Hand-over note after the visit to the turbine kit seller

The customer sells blade kits to people who build their own small wind and water turbines. He needs a small three-phase permanent magnet generator to go with them, to charge a 12 V battery through his controller. He expects to take 10,000 a year.

**Output.** At least 100 W at 750 rpm, with 12 V or more between leads when warm. It must run like that all day in still air at 40 °C. Light winds have to start it, so it may resist with no more than 0.1 N m at standstill.

**Braking.** The controller stops the turbine by shorting the leads, for up to 10 seconds from 750 rpm.

**What it fits**
- Hub: bored 17 mm, with a collar 24 mm across and 4 mm long on its back. A plain M16 x 2 nut clamps it. Hub and washer together measure 16 to 20 mm from the collar's face.
- Bracket: a flat plate with no opening for leads. Four M6 bolts on an 80 mm circle reach 8 mm past it.
- Controller: M4 studs, so three leads at least 200 mm long.

**Limits.** 175 mm across and 135 mm from bracket to shaft end, leads apart. No more than 4 kg, because it is carried up a mast.

**Loads.** The blades push or pull 150 N along the shaft, and put 100 N across it, 15 mm out from the collar's face.

**Weather.** Outdoors all year, in dust, rain and spray from any side: IP55.

**Cost.** Works cost should stay under 45 euros.

**The maker.** A small electric motor factory. It can pay for one die or mould per kind of piece, and has nobody to shim or match parts at assembly.

## Design

**What 750 rpm and a light wind ask for**

100 W at 750 rpm (78.5 rad/s) is a small torque. With 102 W out and about 20 W lost, the shaft takes 122 / 78.5 = 1.6 N m. Braking is the heavy case: with the leads shorted I estimate up to 9.5 N m, and every joint between hub and bracket must carry it.

The 0.1 N m starting limit rules out a gear. A 4:1 step-up would allow a smaller generator, but would leave only 0.1 / 4 = 0.025 N m at its shaft for seals, magnet detent and gears together. The blades therefore drive the rotor directly.

**Rotor inside, and strong magnets**

A rotor outside the stator gives a larger gap radius. It also needs a fixed weather cover around it, and the winding's heat must leave down a central post. I put the rotor inside, so the stator sits against the housing.

Ferrite magnets would suit the cost aim, but however thick they are, they give at most 0.4 T in the gap. A 4 mm neodymium magnet across a 0.8 mm gap gives about 1.2 x 4 / 4.8 = 1.0 T. Ferrite would need a stack of 50 mm instead of 20, which makes the generator 150 mm tall. The cores weigh about 60 g per millimetre, so it would also gain 1.8 kg. Both limits fall, so the magnets are NdFeB.

**Twelve poles, 36 slots, and no notchy start**

Twelve poles at 750 rpm give 75 Hz. One slot per pole and phase makes 36 slots, with 16 turns of two 1.0 mm wires in each: 96 turns a phase. With an estimated 0.26 mWb a pole, a phase gives 4.44 x 0.97 x 75 x 96 x 0.00026 = 8.1 V, or about 14 V between open leads. I expect 12.3 V warm at 4.8 A.

The stator is 126 mm outside with an 82 mm bore. Three teeth, each 4 mm wide, share a pole's flux at an average of 0.26 / (3 x 4 x 20) x 1000 = 1.1 T. Current density is 4.8 / 1.57 = 3.1 A/mm².

Magnets and teeth would lock every 10 degrees. Slanting the slots cures that but twists every liner and wedge. Instead there are two rows of magnets, 5 degrees apart, so their main detent torques oppose each other. This costs 3% of the voltage. The rotor die turns the stack once at half height, so one tool makes both halves. Each half's ribs then serve as end stops for the other half's magnets.

**Two cups that line themselves up**

A tube with two end caps has two joints to seal and two registers between the bearings. Two cups have one of each. Cut from solid, the rear cup alone would start as a 2.3 kg billet, which the cost aim forbids. Both are pressure die cast in A380 with 3.5 mm walls, and only the working faces are machined.

Nobody will shim the air gap, so the turning has to set it. The rear cup's recess, stator seat and bearing pocket are turned in one chucking, as are the front cup's spigot and bearing seat. The spigot is 146.94 mm in a 147 mm recess.

The spigot is 3.7 mm long and bottoms in a recess 2.5 mm deep. That leaves 1.2 mm between the rims for a 1.5 mm O-ring, a 20% squeeze that does not depend on the screws. Four M5 x 60 screws at 5 N m pull about 5 / (0.2 x 0.005) = 5 kN each, metal on metal.

**Holding the stator when the case is hot**

The core is shrunk 0.1 mm into sixteen lands of the rear cup. Aluminium grows more than steel: at 70 °C the fit loses about 126 x 0.00001 x 50 = 0.06 mm. A core and seat at the wrong ends of their tolerances could then slip. A key stamped on the core's rim stands between two lands and stops it, with about 9.5 / 0.064 = 150 N when braking. The front cup never touches the core.

**Shaft, bearings and the hub**

The shaft end stands in the weather, so it is stainless steel 304 rather than plated carbon steel, whose ground hub seat would have to be plated to size. The hub clamps against the inner ring of a 6203 front bearing, which stands on a shaft shoulder. Thrust goes into the housing's shoulder one way and into a circlip the other. The rear 6202 slides in its pocket on a wave washer, so heat cannot jam the pair.

With 100 N across the shaft, 15 + 6 = 21 mm from the bearing's centre, the moment is 2.1 N m. On the 16.5 mm relief that is about 5 MPa.

The hub is driven by clamping alone. At a friction of 0.15 and a mean radius of 10 mm, braking needs 9.5 / (0.15 x 0.010) = 6.3 kN from the nut, which loads the thread's 13 mm undercut at 6300 / 133 = 47 MPa. That is the bare limit, and a hub that slips can work the nut loose and throw the blades. So the nut must go on with thread lock at 40 N m, which gives 40 / (0.2 x 0.016) = 12.5 kN and 94 MPa. Nothing else on the shaft can be held against that torque, so its tip has a hexagon socket 8 mm across flats and 10 mm deep, the size for an M16 set screw. Around it the thread's core keeps 144 - 56 = 88 mm², which the nut's whole pull would load at 12500 / 88 = 142 MPa. The whole 40 N m would add a twist of 40000 / 380 = 105 MPa, together up to 230 MPa. Annealed 304 yields at about 190 MPa, so the bar must be ordered cold drawn, as C700 with 350 MPa; the material list doesn't say so yet. A 60 degree cone at the socket's mouth takes the centre of the assembly press.

**Keeping water out without drag**

A separate shaft seal would use up part of the starting torque, so the bearing's own rubber lips close the shaft. The mounting holes and rear pocket are blind. The case screws lie inside the O-ring, so thread lock has to seal their threads and heads. The leads pass through a moulded EPDM grommet in the back. Four 12 mm feet lift the back off the closed plate, which leaves room for the leads to turn sideways and for the screw tips, which stand 5.8 mm out.

**Making the small pieces**

Both cores are stamped and interlocked from 0.5 mm sheet and used unground. Liners are cut from aramid paper and folded, and wedges are sawn from pultruded strip. The magnets are sintered, ground and plated. Bearings, circlip, wave washer, O-ring, screws and crimp terminals are bought.

**Assembly against the magnets' pull**

1. Line, wind and wedge the stator; join the leads, lace and varnish.
2. Heat the rear cup to 150 °C, drop the stator in and feed the leads out. When it is cool, slide the grommet up and snap it home.
3. Press the rotor core on the shaft, glue in the magnets and magnetise them, and press on the rear bearing.
4. Fit the front bearing, circlip and O-ring to the front cup, then press the shaft through.
5. Lay in the wave washer and lower the front half on a press. The rear bearing enters its pocket 23 mm before home and the magnets enter the stator at 20 mm, so the rotor is already guided when its magnets reach the teeth.
6. Tighten the screws, crimp the terminals, test, and stick on the label.

**Check against the brief**

- Output of 100 W at 12 V: to be tested. Calculated 1.73 x 12.3 x 4.8 = 102 W.
- Starting torque of 0.1 N m: to be tested. I estimate 0.01 N m of detent, plus the seals and the stator iron's hysteresis, which drags even at a crawl. Both have yet to be worked out.
- All day at 40 °C: to be tested. I estimate a winding rise of 55 K, to 95 °C, against 155 °C for class F.
- Shorted for 10 s: to be tested. About 40 A heats the copper some 4 K a second, so it ends near 135 °C. There is no thermal switch; a turbine that keeps turning at speed against the short will burn the winding. With it goes the brake, so the kit needs a tail that furls by itself at about the rated 1.6 N m, which the short holds to a crawl with 1.6 x 78.5 / (3 x 8.1) = 5.2 A, or a water gate that shuts within those 10 s; a switch that opened the short would only set them free. Tail and gate are the customer's parts, so release waits until he confirms that every kit has one.
- Size: met, 157 of 175 mm over the ribs and 120 of 135 mm to the shaft end.
- Mass: met, 3.3 of 4 kg.
- Hub and nut: met for 16 to 20 mm, as 20 mm and a 14.8 mm nut take 34.8 of the shaft's 36 mm. The socket in the shaft's tip, once in cold drawn bar, holds it while the nut takes its 40 N m. The bearing lies 3.2 mm under the boss, so the 4 mm collar clears by 0.8 mm. A flat-backed hub would need a spacer.
- Bracket: met, with 10 mm of M6 thread for bolts that reach 8 mm.
- Leads: met, 250 mm for the 200 asked, with M4 eyes.
- Blade loads: met. The housing edge outside the circlip is only 1.35 mm, shorter than DIN 472 advises. Thrust and washer preload shear it at 210 / (π x 42.5 x 1.35) = 1.2 MPa, where A380 bears about 190. The front bearing carries about 0.56 x 132 + 1.8 x 210 = 450 N and is rated at 9.5 kN, a fatigue life of some 200,000 hours. The shaft's 5 MPa, even tripled by the relief's corners, is far below 304's fatigue limit of over 200 MPa.
- IP55: to be tested. There is no drain, so varnish, plating and grease must bear condensation. Outside, the case screws and circlip are only blackened and would rust; they must change to zinc-flake coated ones, as 5 N m would bring common A2-70 stainless screws to their yield.
- Cost: not costed; before release it must be added up for 10,000 a year and held against the 45 euros. Cast cups with few machined faces, one die per core and bought bearings serve it.
- One die or mould per kind of piece, no fitting: met by the stepped rotor stack and the turned registers.

design.py (build123d, millimetres) builds the pieces and their assembly, and ends with product, the parts list, where each made piece names the folder of its shop programs. Its other words: bodies: what moves as one, the first standing still; joins: how the copies of a body hold; joints: a tree, each at 0 in the pose drawn; flexible: thin and springy; order: each copy with the way it comes from, and how far; show: about six seconds of the product at work; stands: false if it is held, hung or bolted down; mounted: what a wall, door or bench holds; part_of: the larger machine; in_place: wound, tied or threaded where it sits; yearly: how many are made in a year; spec: the ratings, loads, sizes and flows of such a product; harnesses: wires and cables with their ends, holds and runs, cut to length.

FILE: design.py
"""Three-phase permanent magnet generator, 100 W at 12 V and 750 rpm: 12 poles inside a 36-slot stator."""
import math

from build123d import *


# Rating: at the rated speed the lines carry 13.9 V open, and 12.3 V warm at the rated current
VOLTS, WATTS, RPM, AMPS = 12, 100, 750, 4.8

# Both cups; heights count from a cup's rim
BODY_D, CUP_H, WALL, EDGE_R = 150, 32, 3.5, 1.2
CORE_DRAFT, PIN_DRAFT, CORNER_R = 2, 1.5, 0.8
STOCK, LEAD_IN = 0.5, 0.4  # on machined faces, and at the mouth of each seat
SCREWS, SCREW_PCD, SCREW_D, SCREW_PITCH, SCREW_L = 4, 140, 5, 0.8, 60  # ISO 4762 at the usual 5 N m; thread lock seals thread and head
CLEAR_D = 5.5
RIB_R, RIB_BLEND = 8, 3
PILLAR_R = 6  # the screw ribs, inside
LAND_ANGLES, LAND_W, LAND_R = (21, 37, 53, 69), 3.5, 60.3  # sixteen lands round the stator

# Joint: the front cup's spigot bottoms in the rear cup's recess, metal on metal, and leaves the O-ring its gap between the rims
REGISTER_D, REGISTER_PLAY, REGISTER_DEPTH = 147, 0.06, 2.5
SPIGOT_CHAMFER, SPIGOT_ROOT = 0.25, 0.4
NOTCH_W = 4.5  # the spigot is cast open beside each screw hole, inside the O-ring
RING_BORE, RING_CORD, JOINT_GAP = 145, 1.5, 1.2  # stretched on to the spigot and squeezed 20%

# Front cup
FRONT_DRAFT, CONE = 1, 5
BOSS_D, BOSS_H, BOSS_DRAFT, BOSS_BLEND = 49, 42, 8, 5
HEAD_BORE, HEAD_BLEND, HEAD_SEAT = 11, 0.5, 21  # pockets for the screw heads, cast to size
PINS_MEET = 8  # the screw holes are cored from both ends
FRONT_BEARING = FRONT_BORE, FRONT_SHOULDER, FRONT_OD, FRONT_W = 17, 24.4, 40, 12  # ISO 15 bearing 6203-2RS; clearance C3, as both rings are pressed
BEARING_SUNK = 3.2
FRONT_SEAT_D = FRONT_OD - 0.02  # N7, tight also when warm: the front bearing locates the shaft
CLIP_GROOVE, CLIP_SLOT, CLIP_T, CLIP_ANGLE = 42.5, 1.85, 1.75, 53  # DIN 472, 40; the short edge beyond the groove still bears 5 kN
SLEEVE_D, LIP_D, LIP_T = 47, 34, 3  # shoulder behind the bearing
LABEL_D, LABEL_T, LABEL_R, LABEL_ANGLE = 15, 0.1, 37.5, 172  # kept off the boss's blend

# Rear cup
REAR_LEDGE, REAR_DRAFT = 0.5, 2.5  # its rim stands out all round the front cup's
FEET, FOOT_H, FOOT_D, FOOT_PCD, WEB_W = 4, 12, 13, 80, 3.5  # mounting face with ISO M6 holes
BOLT_D, BOLT_PITCH, FOOT_THREAD, FOOT_DRILL, FOOT_CAP = 6, 1, 10, 13, 2
REAR_BEARING = REAR_BORE, REAR_SHOULDER, REAR_OD, REAR_W = 15, 21.4, 35, 11  # ISO 15 bearing 6202-2RS, clearance C3
POCKET_D = REAR_OD + 0.03  # G7, greased: the rear bearing slides against the wave washer, also in frost
HUB_D, HUB_RIM, POCKET_STEP_D = 41, 14, 28.5  # the pocket takes the bearing 3 before the magnets reach the stator
WASHER_SEAT, WASHER_H = 38.7, 1.7
CLEAR_L, TAP_STOCK = 18, 0.5  # the rest of each rib is tapped
GROMMET_D, GROMMET_R, GROMMET_ANGLE = 14, 33, 135

# Stator, shrunk into the rear cup at 150 C; the front cup stays clear of it
STATOR_D, BORE_D, STACK, SEAT_DEPTH = 126, 82, 20, 12
STATOR_PRESS, STATOR_CLEAR = 0.1, 0.8
KEY_H, KEY_PLAY = 3, 0.3  # a key stamped on its rim stands between two lands, and takes the torque when heat eases the fit
SLOTS, TOOTH_W, MOUTH_W, TIP_H, SLOT_R = 36, 4, 2, 1, 54  # SLOT_R: centre of the round slot bottom
LINER_T, OVERHANG = 0.25, 2  # the liner's edges are tucked under the tooth tips
WEDGE_W, WEDGE_T = 2.8, 1  # the wedge is driven in between the liner's legs
END_D, END_BORE, END_H, END_R = 114, 87, 11, 4  # laced end turns
TURNS, WIRE, STRANDS = 16, 1.0, 2  # conductors in a slot

# Rotor
POLES, AIR_GAP = 12, 0.8
MAGNET_W, MAGNET_L, MAGNET_T, CROWN_R, MAGNET_PLAY = 15, 9.9, 4, 25, 0.4  # the width cancels the second harmonic of the cogging
ROTOR_D, WINDOWS, WINDOW_D, WINDOW_PCD = 76, 6, 14, 45
SKEW = 180 / SLOTS  # half a slot between the two rows of magnets cancels the first harmonic

# Shaft
THREAD_D, THREAD_PITCH, THREAD_L = 16, 2, 21  # ISO M16 for the hub nut
UNDERCUT_D, UNDERCUT_W = 13, 3  # in place of a run-out at the step, so that the nut runs right down
NOSE_D, NOSE_L = 16.96, 15  # seat for a hub bored 17, whose collar, 24 across and 4 long, bears on the bearing's inner ring
JOURNAL_PRESS = 0.005  # k5
COLLAR_D, SEAT_D, SEAT_PRESS, NECK_D = 23, 20, 0.08, 19.5  # the rotor's seat is knurled
RELIEF_W, RELIEF_DEEP, CHAMFER, TIP_CHAMFER = 2, 0.25, 0.5, 1.3
CENTRE_D, CENTRE_MOUTH, CENTRE_L = 2, 4.25, 4.5  # DIN 332 A2, in the rear end
SOCKET_W, SOCKET_L, SOCKET_MOUTH = 8, 10, 10.5  # hexagon in the tip, to hold the shaft by; the 60 degree cone at its mouth serves as centre
SOCKET_DRILL, SOCKET_DRILL_L = 8.2, 12  # drilled deeper than it is broached, for the chips

# Leads
PHASES = "UVW"
LEAD_HOLE, LEAD_PITCH = 2.9, 4
GROMMET_FLANGE, GROMMET_BARB, GROMMET_LIP, GROMMET_SQUEEZE = 18, 16, 1.5, 0.3
LEAD_L, LEAD_DROP = 250, 10  # each tail, from grommet to terminal
LOOP_R, LOOP_REACH = 22, (135, 113, 113)  # the tails lie in loops behind the case
LEAD_WAYS = [(-50, 21, 39), (-60, 24.1, 48), (50, 22.8, 38)]  # each tie's angle from the grommet, its height, and the length between
TIE_R, SOLDER_ANGLE, SOLDER_L = 41.2, 30, 22  # the joint lies so far behind its tie
LUG_L, LUG_BARREL, LUG_SLEEVE = 17, 3.3, 4.3  # crimp ring terminal, hole 4.3 for an ISO M4 stud
LUGS = [(-84, -4, 125), (-71, -45, 65), (-51, -48, 90)]  # x, y of each eye, and the way its lead leaves

REAR_Z = FOOT_H + CUP_H
FRONT_Z = REAR_Z + JOINT_GAP
SPIGOT_H = JOINT_GAP + REGISTER_DEPTH
STACK_Z = REAR_Z - SEAT_DEPTH
BEARING_SEAT = BOSS_H - BEARING_SUNK - FRONT_W
SHAFT_Z = REAR_Z - WASHER_SEAT + WASHER_H

# Stations along the shaft, from its rear end
S_SEAT = STACK_Z - SHAFT_Z
S_COLLAR = S_SEAT + STACK
S_JOURNAL = FRONT_Z + BEARING_SEAT - SHAFT_Z
S_NOSE = S_JOURNAL + FRONT_W
S_THREAD = S_NOSE + NOSE_L
SHAFT_L = S_THREAD + THREAD_L

HERTZ = RPM / 60 * POLES / 2
MAGNET_SEAT = BORE_D / 2 - AIR_GAP - MAGNET_T
WEDGE_R = BORE_D / 2 + TIP_H
HALF_SLOT = math.radians(180 / SLOTS)
SLOT_ROUND = SLOT_R * math.sin(HALF_SLOT) - TOOTH_W / 2
UP = (Align.CENTER, Align.CENTER, Align.MIN)


def tan(degrees):
    return math.tan(math.radians(degrees))


def around(r, degrees, z=0, across=0):
    return tuple(Vector(r, across, z).rotate(Axis.Z, degrees))


def face_height(r):
    """The front cup's conical face, which is CUP_H high at the screws."""
    return CUP_H + (SCREW_PCD / 2 - r) * tan(CONE)


def turned(*corners):
    """A solid of revolution about z through corners (r, z), or (r, z, fillet)."""
    with BuildPart() as solid:
        with BuildSketch(Plane.XZ) as section:
            Polygon(*[c[:2] for c in corners], align=None)
            for r, z, radius in (c for c in corners if len(c) == 3):
                fillet(section.vertices().sort_by_distance((r, z, 0))[0], radius)
        revolve(axis=Axis.Z)
    return solid.part


def cored(d, mouth, floor, *corner, draft=CORE_DRAFT):
    """A cast hole that is d across at its mouth and narrows by the draft toward its floor."""
    return turned((0, mouth), (d / 2, mouth), (d / 2 - abs(floor - mouth) * tan(draft), floor, *corner), (0, floor))


def bored(d, mouth, floor):
    """A turned seat with a lead-in at its mouth."""
    return turned((0, mouth), (d / 2 + LEAD_IN, mouth), (d / 2, mouth + math.copysign(LEAD_IN, floor - mouth)), (d / 2, floor), (0, floor))


def clearance_hole(mouth, end):
    return cored(CLEAR_D + 2 * abs(end - mouth) * tan(PIN_DRAFT), mouth, end, draft=PIN_DRAFT)


def rim(part):
    """The outer edges of a cup's closed end."""
    end = part.faces().filter_by(lambda f: f.bounding_box().min.Z > CUP_H / 2).sort_by(SortBy.AREA)[-1]
    return [e for e in end.edges() if math.hypot((e @ 0.5).X, (e @ 0.5).Y) > LAND_R - WALL]


def cup(outside, inside, draft, ledge=0, spigot=0):
    """A cast cup with screw ribs and stator lands, whose closed end has these two profiles, from the wall to the axis."""
    mouth = -spigot - STOCK
    ends = [turned((0, mouth), (BODY_D, mouth), *profile).rotate(Axis.Z, 45) for profile in (outside, inside)]
    with BuildPart() as room:
        with BuildSketch(Plane.XY.offset(mouth)) as plan:
            Circle(BODY_D / 2 - WALL)
            with PolarLocations(SCREW_PCD / 2, SCREWS):
                Circle(PILLAR_R, mode=Mode.SUBTRACT)
            for angle in LAND_ANGLES:
                with PolarLocations(BODY_D / 2, SCREWS, angle):
                    RectangleRounded(BODY_D - 2 * LAND_R, LAND_W, 1, mode=Mode.SUBTRACT)
            fillet([v for v in plan.vertices() if math.hypot(v.X, v.Y) > SCREW_PCD / 2], 3)
        extrude(amount=BOSS_H + spigot, taper=CORE_DRAFT)
        add(ends[1], mode=Mode.INTERSECT)
        fillet(rim(room.part), EDGE_R)
    with BuildPart() as shell:
        with BuildSketch(Plane.XY.offset(-STOCK)) as outline:
            Circle(BODY_D / 2 + ledge)
            with PolarLocations(SCREW_PCD / 2, SCREWS):
                Circle(RIB_R + ledge)
            fillet(outline.vertices(), RIB_BLEND)
        extrude(amount=BOSS_H + 2 * STOCK, taper=draft)
        add(ends[0], mode=Mode.INTERSECT)
        fillet(rim(shell.part), EDGE_R)
        if spigot:
            add(cored(REGISTER_D + 2 * STOCK, -STOCK, mouth))
        add(room.part, mode=Mode.SUBTRACT)
    return shell.part


def front_casting():
    """The conical face blends into the bearing's boss, which runs on inside as a sleeve."""
    foot = BOSS_D / 2 + (BOSS_H - face_height(BOSS_D / 2)) * tan(BOSS_DRAFT)
    lip, root, mouth = BEARING_SEAT - LIP_T, SLEEVE_D / 2 + STOCK, -SPIGOT_H - STOCK
    with BuildPart() as casting:
        add(cup([(BODY_D, face_height(BODY_D)), (foot, face_height(foot), BOSS_BLEND), (BOSS_D / 2, BOSS_H, EDGE_R), (0, BOSS_H)],
                [(BODY_D, face_height(BODY_D) - WALL), (root, face_height(root) - WALL, EDGE_R), (SLEEVE_D / 2, lip, EDGE_R), (0, lip)],
                FRONT_DRAFT, spigot=SPIGOT_H))
        with PolarLocations(SCREW_PCD / 2, SCREWS):
            add(cored(HEAD_BORE, CUP_H + 1, HEAD_SEAT, CORNER_R), mode=Mode.SUBTRACT)
        fillet([e for e in casting.edges(Select.NEW) if e.center().Z > CUP_H - 1], HEAD_BLEND)
        with PolarLocations(SCREW_PCD / 2, SCREWS):
            add([clearance_hole(end, PINS_MEET) for end in (mouth, HEAD_SEAT)], mode=Mode.SUBTRACT)
        with BuildSketch(Plane.XY.offset(mouth)), PolarLocations(REGISTER_D / 2, SCREWS):
            Rectangle(REGISTER_D - SCREW_PCD, NOTCH_W)
        extrude(amount=SPIGOT_H, taper=CORE_DRAFT, mode=Mode.SUBTRACT)
        add(cored(STATOR_D + 2 * STATOR_CLEAR, mouth, STACK_Z + STACK + STATOR_CLEAR - FRONT_Z), mode=Mode.SUBTRACT)
        add(cored(FRONT_OD - STOCK, BOSS_H, BEARING_SEAT + STOCK, CORNER_R), mode=Mode.SUBTRACT)
        add(cored(LIP_D, lip, BEARING_SEAT + STOCK), mode=Mode.SUBTRACT)
    return casting.part


def make_front_housing():
    spigot, under = (REGISTER_D - REGISTER_PLAY) / 2, -SPIGOT_H - 2 * STOCK
    with BuildPart() as housing:
        add(front_casting())
        add(turned((0, -SPIGOT_H), (spigot - SPIGOT_CHAMFER, -SPIGOT_H), (spigot, SPIGOT_CHAMFER - SPIGOT_H), (spigot, 0, SPIGOT_ROOT),
                   (BODY_D, 0), (BODY_D, under), (0, under)), mode=Mode.SUBTRACT)
        add(bored(FRONT_SEAT_D, BOSS_H, BEARING_SEAT), mode=Mode.SUBTRACT)
        with Locations((0, 0, BEARING_SEAT + FRONT_W)):
            Cylinder(CLIP_GROOVE / 2, CLIP_SLOT, align=UP, mode=Mode.SUBTRACT)
    return housing.part


def rear_casting():
    """The back carries a cross of webs from the bearing's hub to the four feet"""
    floor = CUP_H - WALL
    root = HUB_D / 2 + (floor - HUB_RIM) * tan(CORE_DRAFT)
    with BuildPart() as casting:
        add(cup([(BODY_D, CUP_H), (0, CUP_H)], [(BODY_D, floor), (root, floor, EDGE_R), (HUB_D / 2, HUB_RIM, EDGE_R), (0, HUB_RIM)],
                REAR_DRAFT, ledge=REAR_LEDGE))
        with BuildSketch(Plane.XY.offset(CUP_H)) as cross:
            Circle(root)
            with PolarLocations(FOOT_PCD / 4, FEET):
                Rectangle(FOOT_PCD / 2, WEB_W + STOCK)
            with PolarLocations(FOOT_PCD / 2, FEET):
                Circle(FOOT_D / 2 + STOCK)
            fillet(cross.vertices(), 2)
        extrude(amount=FOOT_H + STOCK, taper=CORE_DRAFT)
        fillet(casting.faces().filter_by(Plane.XY).group_by(Axis.Z)[-2][0].inner_wires()[0].edges(), EDGE_R)
        with PolarLocations(FOOT_PCD / 2, FEET):
            add(turned((0, floor), (FOOT_D / 2, floor), (FOOT_D / 2 - FOOT_CAP, floor - FOOT_CAP, EDGE_R), (0, floor - FOOT_CAP)))
            add(cored(BOLT_D - BOLT_PITCH - TAP_STOCK, REAR_Z + STOCK, REAR_Z - FOOT_DRILL + 1), mode=Mode.SUBTRACT)
        add(cored(REGISTER_D - STOCK, -STOCK, REGISTER_DEPTH - STOCK, CORNER_R), mode=Mode.SUBTRACT)
        add(cored(STATOR_D - STOCK, -STOCK, SEAT_DEPTH - STOCK, CORNER_R), mode=Mode.SUBTRACT)
        add(cored(REAR_OD - STOCK, HUB_RIM, WASHER_SEAT - STOCK, CORNER_R, draft=PIN_DRAFT), mode=Mode.SUBTRACT)
        add(cored(POCKET_STEP_D, WASHER_SEAT - STOCK, REAR_Z - WALL, CORNER_R), mode=Mode.SUBTRACT)
        with PolarLocations(SCREW_PCD / 2, SCREWS):
            add(clearance_hole(-STOCK, CLEAR_L), mode=Mode.SUBTRACT)
            add(cored(SCREW_D - SCREW_PITCH - TAP_STOCK, CUP_H, CLEAR_L), mode=Mode.SUBTRACT)
        with Locations(around(GROMMET_R, -GROMMET_ANGLE)):
            add(cored(GROMMET_D, CUP_H, floor), mode=Mode.SUBTRACT)
    return casting.part


def make_rear_housing():
    drill = (BOLT_D - BOLT_PITCH) / 2
    with BuildPart() as housing:
        add(rear_casting())
        split(bisect_by=Plane.XY)
        split(bisect_by=Plane.XY.offset(REAR_Z), keep=Keep.BOTTOM)
        add(bored(REGISTER_D, 0, REGISTER_DEPTH), mode=Mode.SUBTRACT)
        add(bored(STATOR_D - STATOR_PRESS, REGISTER_DEPTH, SEAT_DEPTH), mode=Mode.SUBTRACT)
        add(bored(POCKET_D, HUB_RIM, WASHER_SEAT), mode=Mode.SUBTRACT)
        with PolarLocations(SCREW_PCD / 2, SCREWS):
            Cylinder(SCREW_D / 2, CUP_H, align=UP, mode=Mode.SUBTRACT)
        with Locations((0, 0, REAR_Z)), PolarLocations(FOOT_PCD / 2, FEET):
            add(turned((0, 0), (BOLT_D / 2, 0), (BOLT_D / 2, -FOOT_THREAD), (drill, -FOOT_THREAD),
                       (drill, -FOOT_DRILL), (0, -FOOT_DRILL - drill * tan(20))), mode=Mode.SUBTRACT)
    return housing.part


def slot(start, inset=0):
    """A slot between parallel-sided teeth, along +x from start, less inset on its walls."""
    r = SLOT_ROUND - inset
    side = Vector(SLOT_R - r * math.sin(HALF_SLOT), r * math.cos(HALF_SLOT))
    half = side.Y - (side.X - start) * math.tan(HALF_SLOT)
    with BuildSketch() as shape:
        with BuildLine():
            Polyline((side.X, -side.Y), (start, -half), (start, half), side)
            ThreePointArc(side, (SLOT_R + r, 0), (side.X, -side.Y))
        make_face()
    return shape.sketch


def make_stator_core():
    flank = LAND_W / 2 + (SEAT_DEPTH + STOCK) * tan(CORE_DRAFT) + KEY_PLAY
    with BuildPart() as core:
        with BuildSketch():
            Circle(STATOR_D / 2)
            Polygon(*[around(STATOR_D / 2 + way * KEY_H, LAND_ANGLES[1], across=flank) for way in (-1, 1)],
                    *[around(STATOR_D / 2 + way * KEY_H, LAND_ANGLES[2], across=-flank) for way in (1, -1)], align=None)
            Circle(BORE_D / 2, mode=Mode.SUBTRACT)
            with PolarLocations(0, SLOTS):
                add(slot(WEDGE_R), mode=Mode.SUBTRACT)
            with PolarLocations(BORE_D / 2, SLOTS):
                Rectangle(3 * TIP_H, MOUTH_W, mode=Mode.SUBTRACT)
        extrude(amount=STACK)
    return core.part


def make_slot_liner():
    with BuildPart() as liner:
        with BuildSketch():
            add(slot(WEDGE_R))
            add(slot(BORE_D / 2, LINER_T), mode=Mode.SUBTRACT)
        extrude(amount=STACK + 2 * OVERHANG)
    return liner.part


def make_slot_wedge():
    with BuildPart() as wedge:
        Box(WEDGE_T, WEDGE_W, STACK + 2 * OVERHANG, align=UP)
    return wedge.part


def make_winding():
    """Single layer, coils over three slots in the order U, -W, V, -U, W, -V; six coils a phase, star point buried."""
    reach = STACK / 2 + OVERHANG
    with BuildPart() as winding:  # the room that wire, lacing and varnish fill
        with BuildSketch():
            with PolarLocations(0, SLOTS):
                add(slot(WEDGE_R + WEDGE_T, LINER_T))
        extrude(amount=reach + END_R, both=True)
        with BuildSketch(Plane.XZ.rotated((0, 0, 180 / SLOTS))):
            with Locations(*[((END_D + END_BORE) / 4, way * (reach + END_H / 2)) for way in (-1, 1)]):
                RectangleRounded((END_D - END_BORE) / 2, END_H, END_R)
        revolve(axis=Axis.Z)
    return winding.part


def make_rotor_core():
    """One interlocked stack whose upper half is turned by SKEW; the ribs of each half are the end stops for the other's magnets."""
    with BuildPart() as core:
        for way in (-1, 1):
            with BuildSketch(Plane.XY.rotated((0, 0, way * SKEW / 2))):
                Circle(ROTOR_D / 2)
                with PolarLocations(MAGNET_SEAT + MAGNET_T / 2, POLES):
                    Rectangle(MAGNET_T, MAGNET_W + MAGNET_PLAY, mode=Mode.SUBTRACT)
                with PolarLocations(WINDOW_PCD / 2, WINDOWS):
                    Circle(WINDOW_D / 2, mode=Mode.SUBTRACT)
                Circle(SEAT_D / 2, mode=Mode.SUBTRACT)
            extrude(amount=way * STACK / 2)
    return core.part


def make_magnet():
    """Loaf section with tumbled edges, magnetised along x; north and south alternate round the rotor."""
    with BuildPart() as magnet:
        with BuildSketch():
            Rectangle(MAGNET_T, MAGNET_W, align=(Align.MIN, Align.CENTER))
            with Locations((MAGNET_T - CROWN_R, 0)):
                Circle(CROWN_R, mode=Mode.INTERSECT)
        extrude(amount=MAGNET_L / 2, both=True)
    return magnet.part


def make_shaft():
    rear, front = (REAR_BORE + JOURNAL_PRESS) / 2, (FRONT_BORE + JOURNAL_PRESS) / 2
    neck, seat, collar, nose, thread = NECK_D / 2, (SEAT_D + SEAT_PRESS) / 2, COLLAR_D / 2, NOSE_D / 2, THREAD_D / 2
    centre = turned((0, 0), (CENTRE_MOUTH / 2, 0), (CENTRE_D / 2, (CENTRE_MOUTH - CENTRE_D) / 2 * tan(60)),
                    (CENTRE_D / 2, CENTRE_L), (0, CENTRE_L + CENTRE_D / 2 * tan(31)))
    mouth, drill = SOCKET_MOUTH / 2, SOCKET_DRILL / 2
    socket = turned((0, SHAFT_L), (mouth, SHAFT_L), (drill, SHAFT_L - (mouth - drill) * tan(60)),
                    (drill, SHAFT_L - SOCKET_DRILL_L), (0, SHAFT_L - SOCKET_DRILL_L - drill * tan(31)))
    with BuildPart() as shaft:
        add(turned((0, 0), (rear - CHAMFER, 0), (rear, CHAMFER), (rear, REAR_W), (neck, REAR_W), (neck, S_SEAT - 1), (seat, S_SEAT),
                   (seat, S_COLLAR), (collar, S_COLLAR), (collar, S_JOURNAL), (front, S_JOURNAL), (front, S_NOSE), (nose, S_NOSE),
                   (nose, S_THREAD - nose + thread), (thread, S_THREAD), (thread, SHAFT_L - TIP_CHAMFER), (thread - TIP_CHAMFER, SHAFT_L), (0, SHAFT_L)))
        with BuildSketch(Plane.XZ):  # reliefs at the three shoulders, and the thread's undercut
            with Locations((rear, REAR_W - RELIEF_W / 2), (seat, S_COLLAR - RELIEF_W / 2), (front, S_JOURNAL + RELIEF_W / 2)):
                Rectangle(2 * RELIEF_DEEP, RELIEF_W)
            with Locations((thread, S_THREAD + UNDERCUT_W / 2)):
                Rectangle(THREAD_D - UNDERCUT_D, UNDERCUT_W)
        revolve(axis=Axis.Z, mode=Mode.SUBTRACT)
        with BuildSketch(Plane.XY.offset(SHAFT_L)):
            RegularPolygon(SOCKET_W / 2, 6, major_radius=False)
        extrude(amount=-SOCKET_L, mode=Mode.SUBTRACT)
        add([centre, socket], mode=Mode.SUBTRACT)
    return shaft.part


def make_grommet():
    """Slid up the leads and then pushed home, which closes each hole on its lead; z = 0 is the housing's back."""
    waist, top = (GROMMET_D + GROMMET_SQUEEZE) / 2, WALL + GROMMET_LIP
    with BuildPart() as grommet:
        add(turned((0, -GROMMET_LIP), (GROMMET_FLANGE / 2, -GROMMET_LIP, 0.8), (GROMMET_FLANGE / 2, 0), (waist, 0), (waist, WALL),
                   (GROMMET_BARB / 2, WALL), (waist - 0.5, top), (0, top)))
        with GridLocations(0, LEAD_PITCH, 1, len(PHASES)):
            Hole(LEAD_HOLE / 2)
    return grommet.part


def make_label():
    with BuildPart() as label:
        Cylinder(LABEL_D / 2, LABEL_T, align=UP)
    return label.part


# Bought parts
def make_inner_ring(bore, shoulder, od, width):
    with BuildPart() as ring:
        Cylinder(shoulder / 2, width, align=UP)
        Hole(bore / 2)
        with Locations((0, 0, width / 2)):
            Torus((bore + od) / 4, 0.14 * (od - bore) + 0.03, mode=Mode.SUBTRACT)
    return ring.part


def make_outer_ring(bore, shoulder, od, width):
    """In one piece with its row of balls and its two rubber seals, which lie 0.3 under the faces"""
    lip, land = shoulder / 2 + 0.05, od / 2 - 2.5
    with BuildPart() as ring:
        add(turned((lip, 0.3), (land, 0.3), (land, 0), (od / 2, 0), (od / 2, width), (land, width), (land, width - 0.3), (lip, width - 0.3)))
        with Locations((0, 0, width / 2)):
            Torus((bore + od) / 4, 0.14 * (od - bore))
    return ring.part


def make_circlip(lug=5.8, back=3.9, eye=2.5, gap=7):
    outer = CLIP_GROOVE / 2
    reach, across = outer - lug + eye, gap / 2 + eye
    turn = math.asin(across / reach)
    with BuildPart() as ring:
        with BuildSketch() as flat:
            Circle(outer + back)
            with Locations((0, -0.2 * back)):
                Circle(outer - 0.8 * back, mode=Mode.SUBTRACT)
            with Locations(Rot(0, 0, math.degrees(turn)) * Pos(-gap / 4, -outer)):
                Rectangle(2 * eye + gap / 2, 2 * lug)
            mirror(about=Plane.YZ)
            Circle(outer, mode=Mode.INTERSECT)
            Rectangle(gap, 2 * outer, align=(Align.CENTER, Align.MAX), mode=Mode.SUBTRACT)
            fillet(flat.vertices(), 0.2 * back)
            with Locations(*[(side * across, -reach * math.cos(turn)) for side in (-1, 1)]):
                Circle(eye / 2, mode=Mode.SUBTRACT)
        extrude(amount=CLIP_T)
    return ring.part


def make_wave_washer(od=34.6, bore=29, sheet=0.4):
    """At its working height; 3.8 high when free."""
    wave = (WASHER_H - sheet) / 2
    edges = [Edge.make_spline([around(d / 2, a, wave + wave * math.cos(math.radians(3 * a))) for a in range(0, 360, 10)], periodic=True) for d in (bore, od)]
    with BuildPart() as washer:
        extrude(Face.make_surface_from_curves(*edges), amount=sheet, dir=(0, 0, 1))
    return washer.part


def make_o_ring():
    with BuildPart() as ring:
        Torus((REGISTER_D - REGISTER_PLAY + RING_CORD) / 2, RING_CORD / 2)
    return ring.part


def make_screw(head=8.5, key=4):
    with BuildPart() as screw:
        add(turned((0, -SCREW_L), (SCREW_D / 2 - 0.6, -SCREW_L), (SCREW_D / 2, 0.6 - SCREW_L), (SCREW_D / 2, 0), (head / 2, 0),
                   (head / 2, SCREW_D - 0.5), (head / 2 - 0.4, SCREW_D), (0, SCREW_D)))
        with BuildSketch(Plane.XY.offset(SCREW_D)):
            RegularPolygon(key / 2, 6, major_radius=False)
        extrude(amount=-2.75, mode=Mode.SUBTRACT)
    return screw.part


def make_ring_terminal(eye=8, hole=4.3, sheet=0.75, neck=6.8):
    with BuildPart() as terminal:
        with BuildSketch():
            Circle(eye / 2)
            Rectangle(neck, 2.8, align=(Align.MIN, Align.CENTER))
            Circle(hole / 2, mode=Mode.SUBTRACT)
        extrude(amount=sheet)
        with BuildSketch(Plane.YZ.offset(neck - 0.6)), Locations((0, LUG_BARREL / 2)):
            Circle(LUG_BARREL / 2)
            Circle(LUG_BARREL / 2 - sheet, mode=Mode.SUBTRACT)
        extrude(amount=4.8)
    return terminal.part


def make_terminal_sleeve(length=10):
    with BuildPart() as sleeve:
        with BuildSketch(Plane.YZ.offset(LUG_L)), Locations((0, LUG_BARREL / 2)):
            Circle(LUG_SLEEVE / 2)
            Circle(LUG_BARREL / 2 + 0.03, mode=Mode.SUBTRACT)
        extrude(amount=-length)
    return sleeve.part


if __name__ == "__main__":
    screw, liner, wedge, magnet = make_screw(), make_slot_liner(), make_slot_wedge(), make_magnet()
    terminal, sleeve = make_ring_terminal(), make_terminal_sleeve()
    rows = [Location((0, 0, STACK_Z + (STACK + way * MAGNET_L) / 2), (0, 0, way * SKEW / 2)) for way in (-1, 1)]
    lugs = [Location((x, y, (LUG_SLEEVE - LUG_BARREL) / 2), (0, 0, way)) for x, y, way in LUGS]
    assembly = Compound(children=[
        Location((0, 0, REAR_Z), (180, 0, 0)) * make_rear_housing(),  # Rear housing-1
        Pos(0, 0, FRONT_Z) * make_front_housing(),  # Front housing-1
        Pos(0, 0, REAR_Z + JOINT_GAP / 2) * make_o_ring(),  # O-ring-1
        *[Pos(0, 0, FRONT_Z + HEAD_SEAT) * place * screw for place in PolarLocations(SCREW_PCD / 2, SCREWS)],  # Case screw
        Pos(0, 0, STACK_Z) * make_stator_core(),  # Stator core-1
        *[Pos(0, 0, STACK_Z - OVERHANG) * place * liner for place in PolarLocations(0, SLOTS)],  # Slot liner
        *[Pos(0, 0, STACK_Z - OVERHANG) * place * wedge for place in PolarLocations(WEDGE_R + WEDGE_T / 2, SLOTS)],  # Slot wedge
        Pos(0, 0, STACK_Z + STACK / 2) * make_winding(),  # Winding-1
        Pos(0, 0, SHAFT_Z) * make_shaft(),  # Shaft-1
        Pos(0, 0, STACK_Z + STACK / 2) * make_rotor_core(),  # Rotor core-1
        *[row * place * magnet for row in rows for place in PolarLocations(MAGNET_SEAT, POLES)],  # Magnet
        Pos(0, 0, SHAFT_Z + S_JOURNAL) * make_inner_ring(*FRONT_BEARING),  # Front inner ring-1
        Pos(0, 0, SHAFT_Z + S_JOURNAL) * make_outer_ring(*FRONT_BEARING),  # Front outer ring-1
        Location((0, 0, SHAFT_Z + S_NOSE), (0, 0, CLIP_ANGLE + 90)) * make_circlip(),  # Circlip-1
        Pos(0, 0, SHAFT_Z) * make_inner_ring(*REAR_BEARING),  # Rear inner ring-1
        Pos(0, 0, SHAFT_Z) * make_outer_ring(*REAR_BEARING),  # Rear outer ring-1
        Pos(0, 0, SHAFT_Z - WASHER_H) * make_wave_washer(),  # Wave washer-1
        Rot(0, 0, GROMMET_ANGLE) * Pos(GROMMET_R, 0, FOOT_H) * make_grommet(),  # Grommet-1
        Rot(0, 0, LABEL_ANGLE) * Location((LABEL_R, 0, FRONT_Z + face_height(LABEL_R)), (0, CONE, 0)) * make_label(),  # Label-1
        *[place * terminal for place in lugs],  # Ring terminal
        *[place * sleeve for place in lugs],  # Terminal sleeve
    ])


def copies(name, count):
    return [f"{name}-{n + 1}" for n in range(count)]


liners, wedges, magnets = copies("Slot liner", SLOTS), copies("Slot wedge", SLOTS), copies("Magnet", 2 * POLES)
ABOVE, BELOW = [0, 0, 1], [0, 0, -1]
LUG = "crimp ring terminal M4, red, 0.5-1.5 mm2"
BEARING_6203 = {"bought": "deep groove ball bearing 6203-2RS C3, 17 x 40 x 12", "material": "bearing steel 100Cr6"}
BEARING_6202 = {"bought": "deep groove ball bearing 6202-2RS C3, 15 x 35 x 11", "material": "bearing steel 100Cr6"}


def lead(n, phase):
    """Soldered and tied to the end turns, then down through the grommet and under the back to its terminal"""
    x, y, way = LUGS[n]
    turn, z, to_grommet = LEAD_WAYS[n]
    side, tie = math.copysign(1, turn), GROMMET_ANGLE + turn
    solder = tie + side * SOLDER_ANGLE
    across = (n - 1) * LEAD_PITCH
    middle = Vector(around(LOOP_REACH[n], GROMMET_ANGLE, LUG_SLEEVE / 2, LOOP_R))
    loop = [around(GROMMET_R + LEAD_DROP, GROMMET_ANGLE, LUG_SLEEVE / 2, across), *(tuple(middle + around(LOOP_R - across, a)) for a in range(45, 226, 45)),
            tuple(Vector(x, y) + around(2 * LUG_L, way, LUG_SLEEVE / 2))]
    return {"name": f"Lead {phase}", "after": "Winding-1",
            "ends": {"coil": {"on": "Winding-1", "by": "solder", "at": around(TIE_R + 1.2, solder, z), "out": around(1, solder - side * 120)},  # in a glass sleeve
                     "lug": {"on": f"Ring terminal-{n + 1}", "drawn": f"Terminal sleeve-{n + 1}", "by": "ring M4", "after": f"Ring terminal-{n + 1}", "out": around(1, way),
                             "at": tuple(Vector(x, y) + around(LUG_L, way, LUG_SLEEVE / 2))}},
            "holds": {"tie": {"tie": "Winding-1", "at": around(TIE_R, tie, z), "along": around(1, tie - side * 90)},
                      "grommet": {"by": "Grommet-1", "after": "Grommet-1", "at": around(GROMMET_R, GROMMET_ANGLE, FOOT_H + WALL / 2, across), "along": BELOW}},
            "runs": [["coil", SOLDER_L, "tie", to_grommet, "grommet"], {"via": ["grommet", LEAD_L, *loop, "lug"], "dressed": True}],
            "wires": [[phase, "coil.1", "lug.1", "1.5 mm2 red silicone", AMPS]]}


product = {
    "name": "Permanent magnet generator, 100 W, 12 V, three-phase",
    "yearly": 10000,
    "pieces": {
        "Rear housing": {"folder": "rear_housing", "material": "aluminium A380", "finish": "white paint"},  # both cups are powder coated, with bare seats
        "Front housing": {"folder": "front_housing", "material": "aluminium A380", "finish": "white paint"},
        "Stator core": {"folder": "stator_core", "material": "electrical steel M400-50A", "finish": "steel"},
        "Slot liner": {"folder": "slot_liner", "material": "aramid paper", "finish": "white plastic"},
        "Slot wedge": {"folder": "slot_wedge", "material": "pultruded GRP", "finish": "#c9c38a plastic"},
        "Winding": {"folder": "winding", "material": "copper winding", "finish": "copper"},
        "Shaft": {"folder": "shaft", "material": "stainless steel 304", "finish": "stainless steel",
                  "threads": [{"male": True, "d": THREAD_D, "pitch": THREAD_PITCH, "from": [0, 0, SHAFT_L], "to": [0, 0, S_THREAD + UNDERCUT_W]}]},
        "Rotor core": {"folder": "rotor_core", "material": "electrical steel M400-50A", "finish": "steel"},
        "Magnet": {"folder": "magnet", "material": "magnet NdFeB", "finish": "nickel"},  # grade N38SH
        "Grommet": {"folder": "grommet", "material": "rubber EPDM", "finish": "black rubber"},
        "Label": {"folder": "label", "material": "polyester film", "finish": "#dcdae4 plastic"},
        "Case screw": {"bought": f"ISO4762 M{SCREW_D}x{SCREW_L}", "finish": "blackened steel"},
        "O-ring": {"bought": f"ORING {RING_BORE}x{RING_CORD}", "material": "rubber EPDM", "finish": "black rubber"},
        "Front inner ring": {**BEARING_6203, "finish": "steel", "grams": 18},
        "Front outer ring": {**BEARING_6203, "finish": "blackened steel", "grams": 47},
        "Rear inner ring": {**BEARING_6202, "finish": "steel", "grams": 13},
        "Rear outer ring": {**BEARING_6202, "finish": "blackened steel", "grams": 32},
        "Circlip": {"bought": "bore circlip DIN 472 40 x 1.75, groove 42.5 x 1.85", "material": "spring steel", "finish": "blackened spring steel", "grams": 5},
        "Wave washer": {"bought": "wave spring washer for bearing 6202, 34.6 x 29 x 0.4, 60 N", "material": "spring steel", "finish": "bright steel", "grams": 0.9, "flexible": True},
        "Ring terminal": {"bought": LUG, "material": "copper, tinned", "finish": "tin", "grams": 0.56},
        "Terminal sleeve": {"bought": LUG, "material": "pvc", "finish": "red plastic", "grams": 0.08},
    },
    "bodies": {"case": ["Rear housing-1"],
               "rotor": ["Shaft-1", "Rotor core-1", *magnets, "Front inner ring-1", "Rear inner ring-1"]},
    "joins": [["Stator core-1", "Rear housing-1", "press"], ["Grommet-1", "Rear housing-1", "snap"],
              ["Front outer ring-1", "Front housing-1", "press"], ["Circlip-1", "Front housing-1", "snap"], ["Label-1", "Front housing-1", "glue"],
              *[[copy, "Rear housing-1", "glue"] for copy in copies("Case screw", SCREWS)],  # screwed in with thread lock
              *[[copy, "Shaft-1", "press"] for copy in ("Front inner ring-1", "Rear inner ring-1", "Rotor core-1")],
              *[[copy, "Rotor core-1", "glue"] for copy in magnets],
              *[[copy, other, "glue"] for copy in liners + wedges for other in ("Stator core-1", "Winding-1")]],  # bonded by the winding's varnish
    "joints": [{"name": "spin", "type": "hinge", "on": "case", "moves": "rotor", "at": [0, 0, REAR_Z], "axis": ABOVE}],
    "order": [
        {"put": ["Rear housing-1"]},
        {"group": "stator", "steps": [
            {"put": ["Stator core-1"]},
            {"put": liners, "from": ABOVE, "travel": 30},
            {"put": ["Winding-1"], "in_place": "wound"},
            {"put": wedges, "from": ABOVE, "travel": 45}]},
        {"put": ["@stator"], "from": ABOVE, "travel": 40},
        {"put": ["Grommet-1"], "from": BELOW, "travel": 20},
        {"put": ["Wave washer-1"], "from": ABOVE, "travel": 70},
        {"group": "rotor", "steps": [
            {"put": ["Shaft-1"]},
            {"put": ["Rotor core-1"], "from": BELOW, "travel": 55},
            {"put": magnets[POLES:], "from": ABOVE, "travel": 15},
            {"put": magnets[:POLES], "from": BELOW, "travel": 15},
            {"put": ["Rear inner ring-1", "Rear outer ring-1"], "from": BELOW, "travel": 15}]},
        {"group": "front", "steps": [
            {"put": ["Front housing-1"]},
            {"put": ["Front inner ring-1", "Front outer ring-1"], "from": ABOVE, "travel": 20},
            {"put": ["Circlip-1"], "from": ABOVE, "travel": 10},
            {"put": ["O-ring-1"], "from": BELOW, "travel": 10},
            {"put": ["@rotor"], "from": BELOW, "travel": 85}]},
        {"put": ["@front"], "from": ABOVE, "travel": 70},  # on a press, with the ram's centre in the shaft's tip
        {"put": copies("Case screw", SCREWS), "from": ABOVE, "travel": 75},
        {"put": copies("Ring terminal", len(PHASES)) + copies("Terminal sleeve", len(PHASES)), "from": BELOW, "travel": 10},
        {"put": ["Label-1"], "from": ABOVE, "travel": 10}],
    "harnesses": [lead(n, phase) for n, phase in enumerate(PHASES)],
    "show": [{"move": {"spin": 1440}, "seconds": 6, "steady": True}],
    "stands": False, "mounted": ["Rear housing-1"], "part_of": "small wind or water turbine",
    "spec": {"volts": VOLTS, "amps": AMPS, "watts": WATTS, "hz": HERTZ, "ka": 0.04, "watts_lost": 20, "cooling": "IC410",
             "grams": 3300, "ip": 55,
             "mates": [["Shaft-1", f"M{THREAD_D}"], ["Rear housing-1", f"PCD {FOOT_PCD}"], *[[copy, "lug M4"] for copy in copies("Ring terminal", len(PHASES))]],
             "loads": [{"joint": "spin", "newton_metres": 9.5},  # braking on shorted leads, for seconds; 1.6 at the rating
                       {"on": "Shaft-1", "newtons": 150, "way": BELOW, "at": [0, 0, SHAFT_Z + S_THREAD]},
                       {"on": "Shaft-1", "newtons": 100, "way": [1, 0, 0], "at": [0, 0, SHAFT_Z + S_THREAD]}]},
}
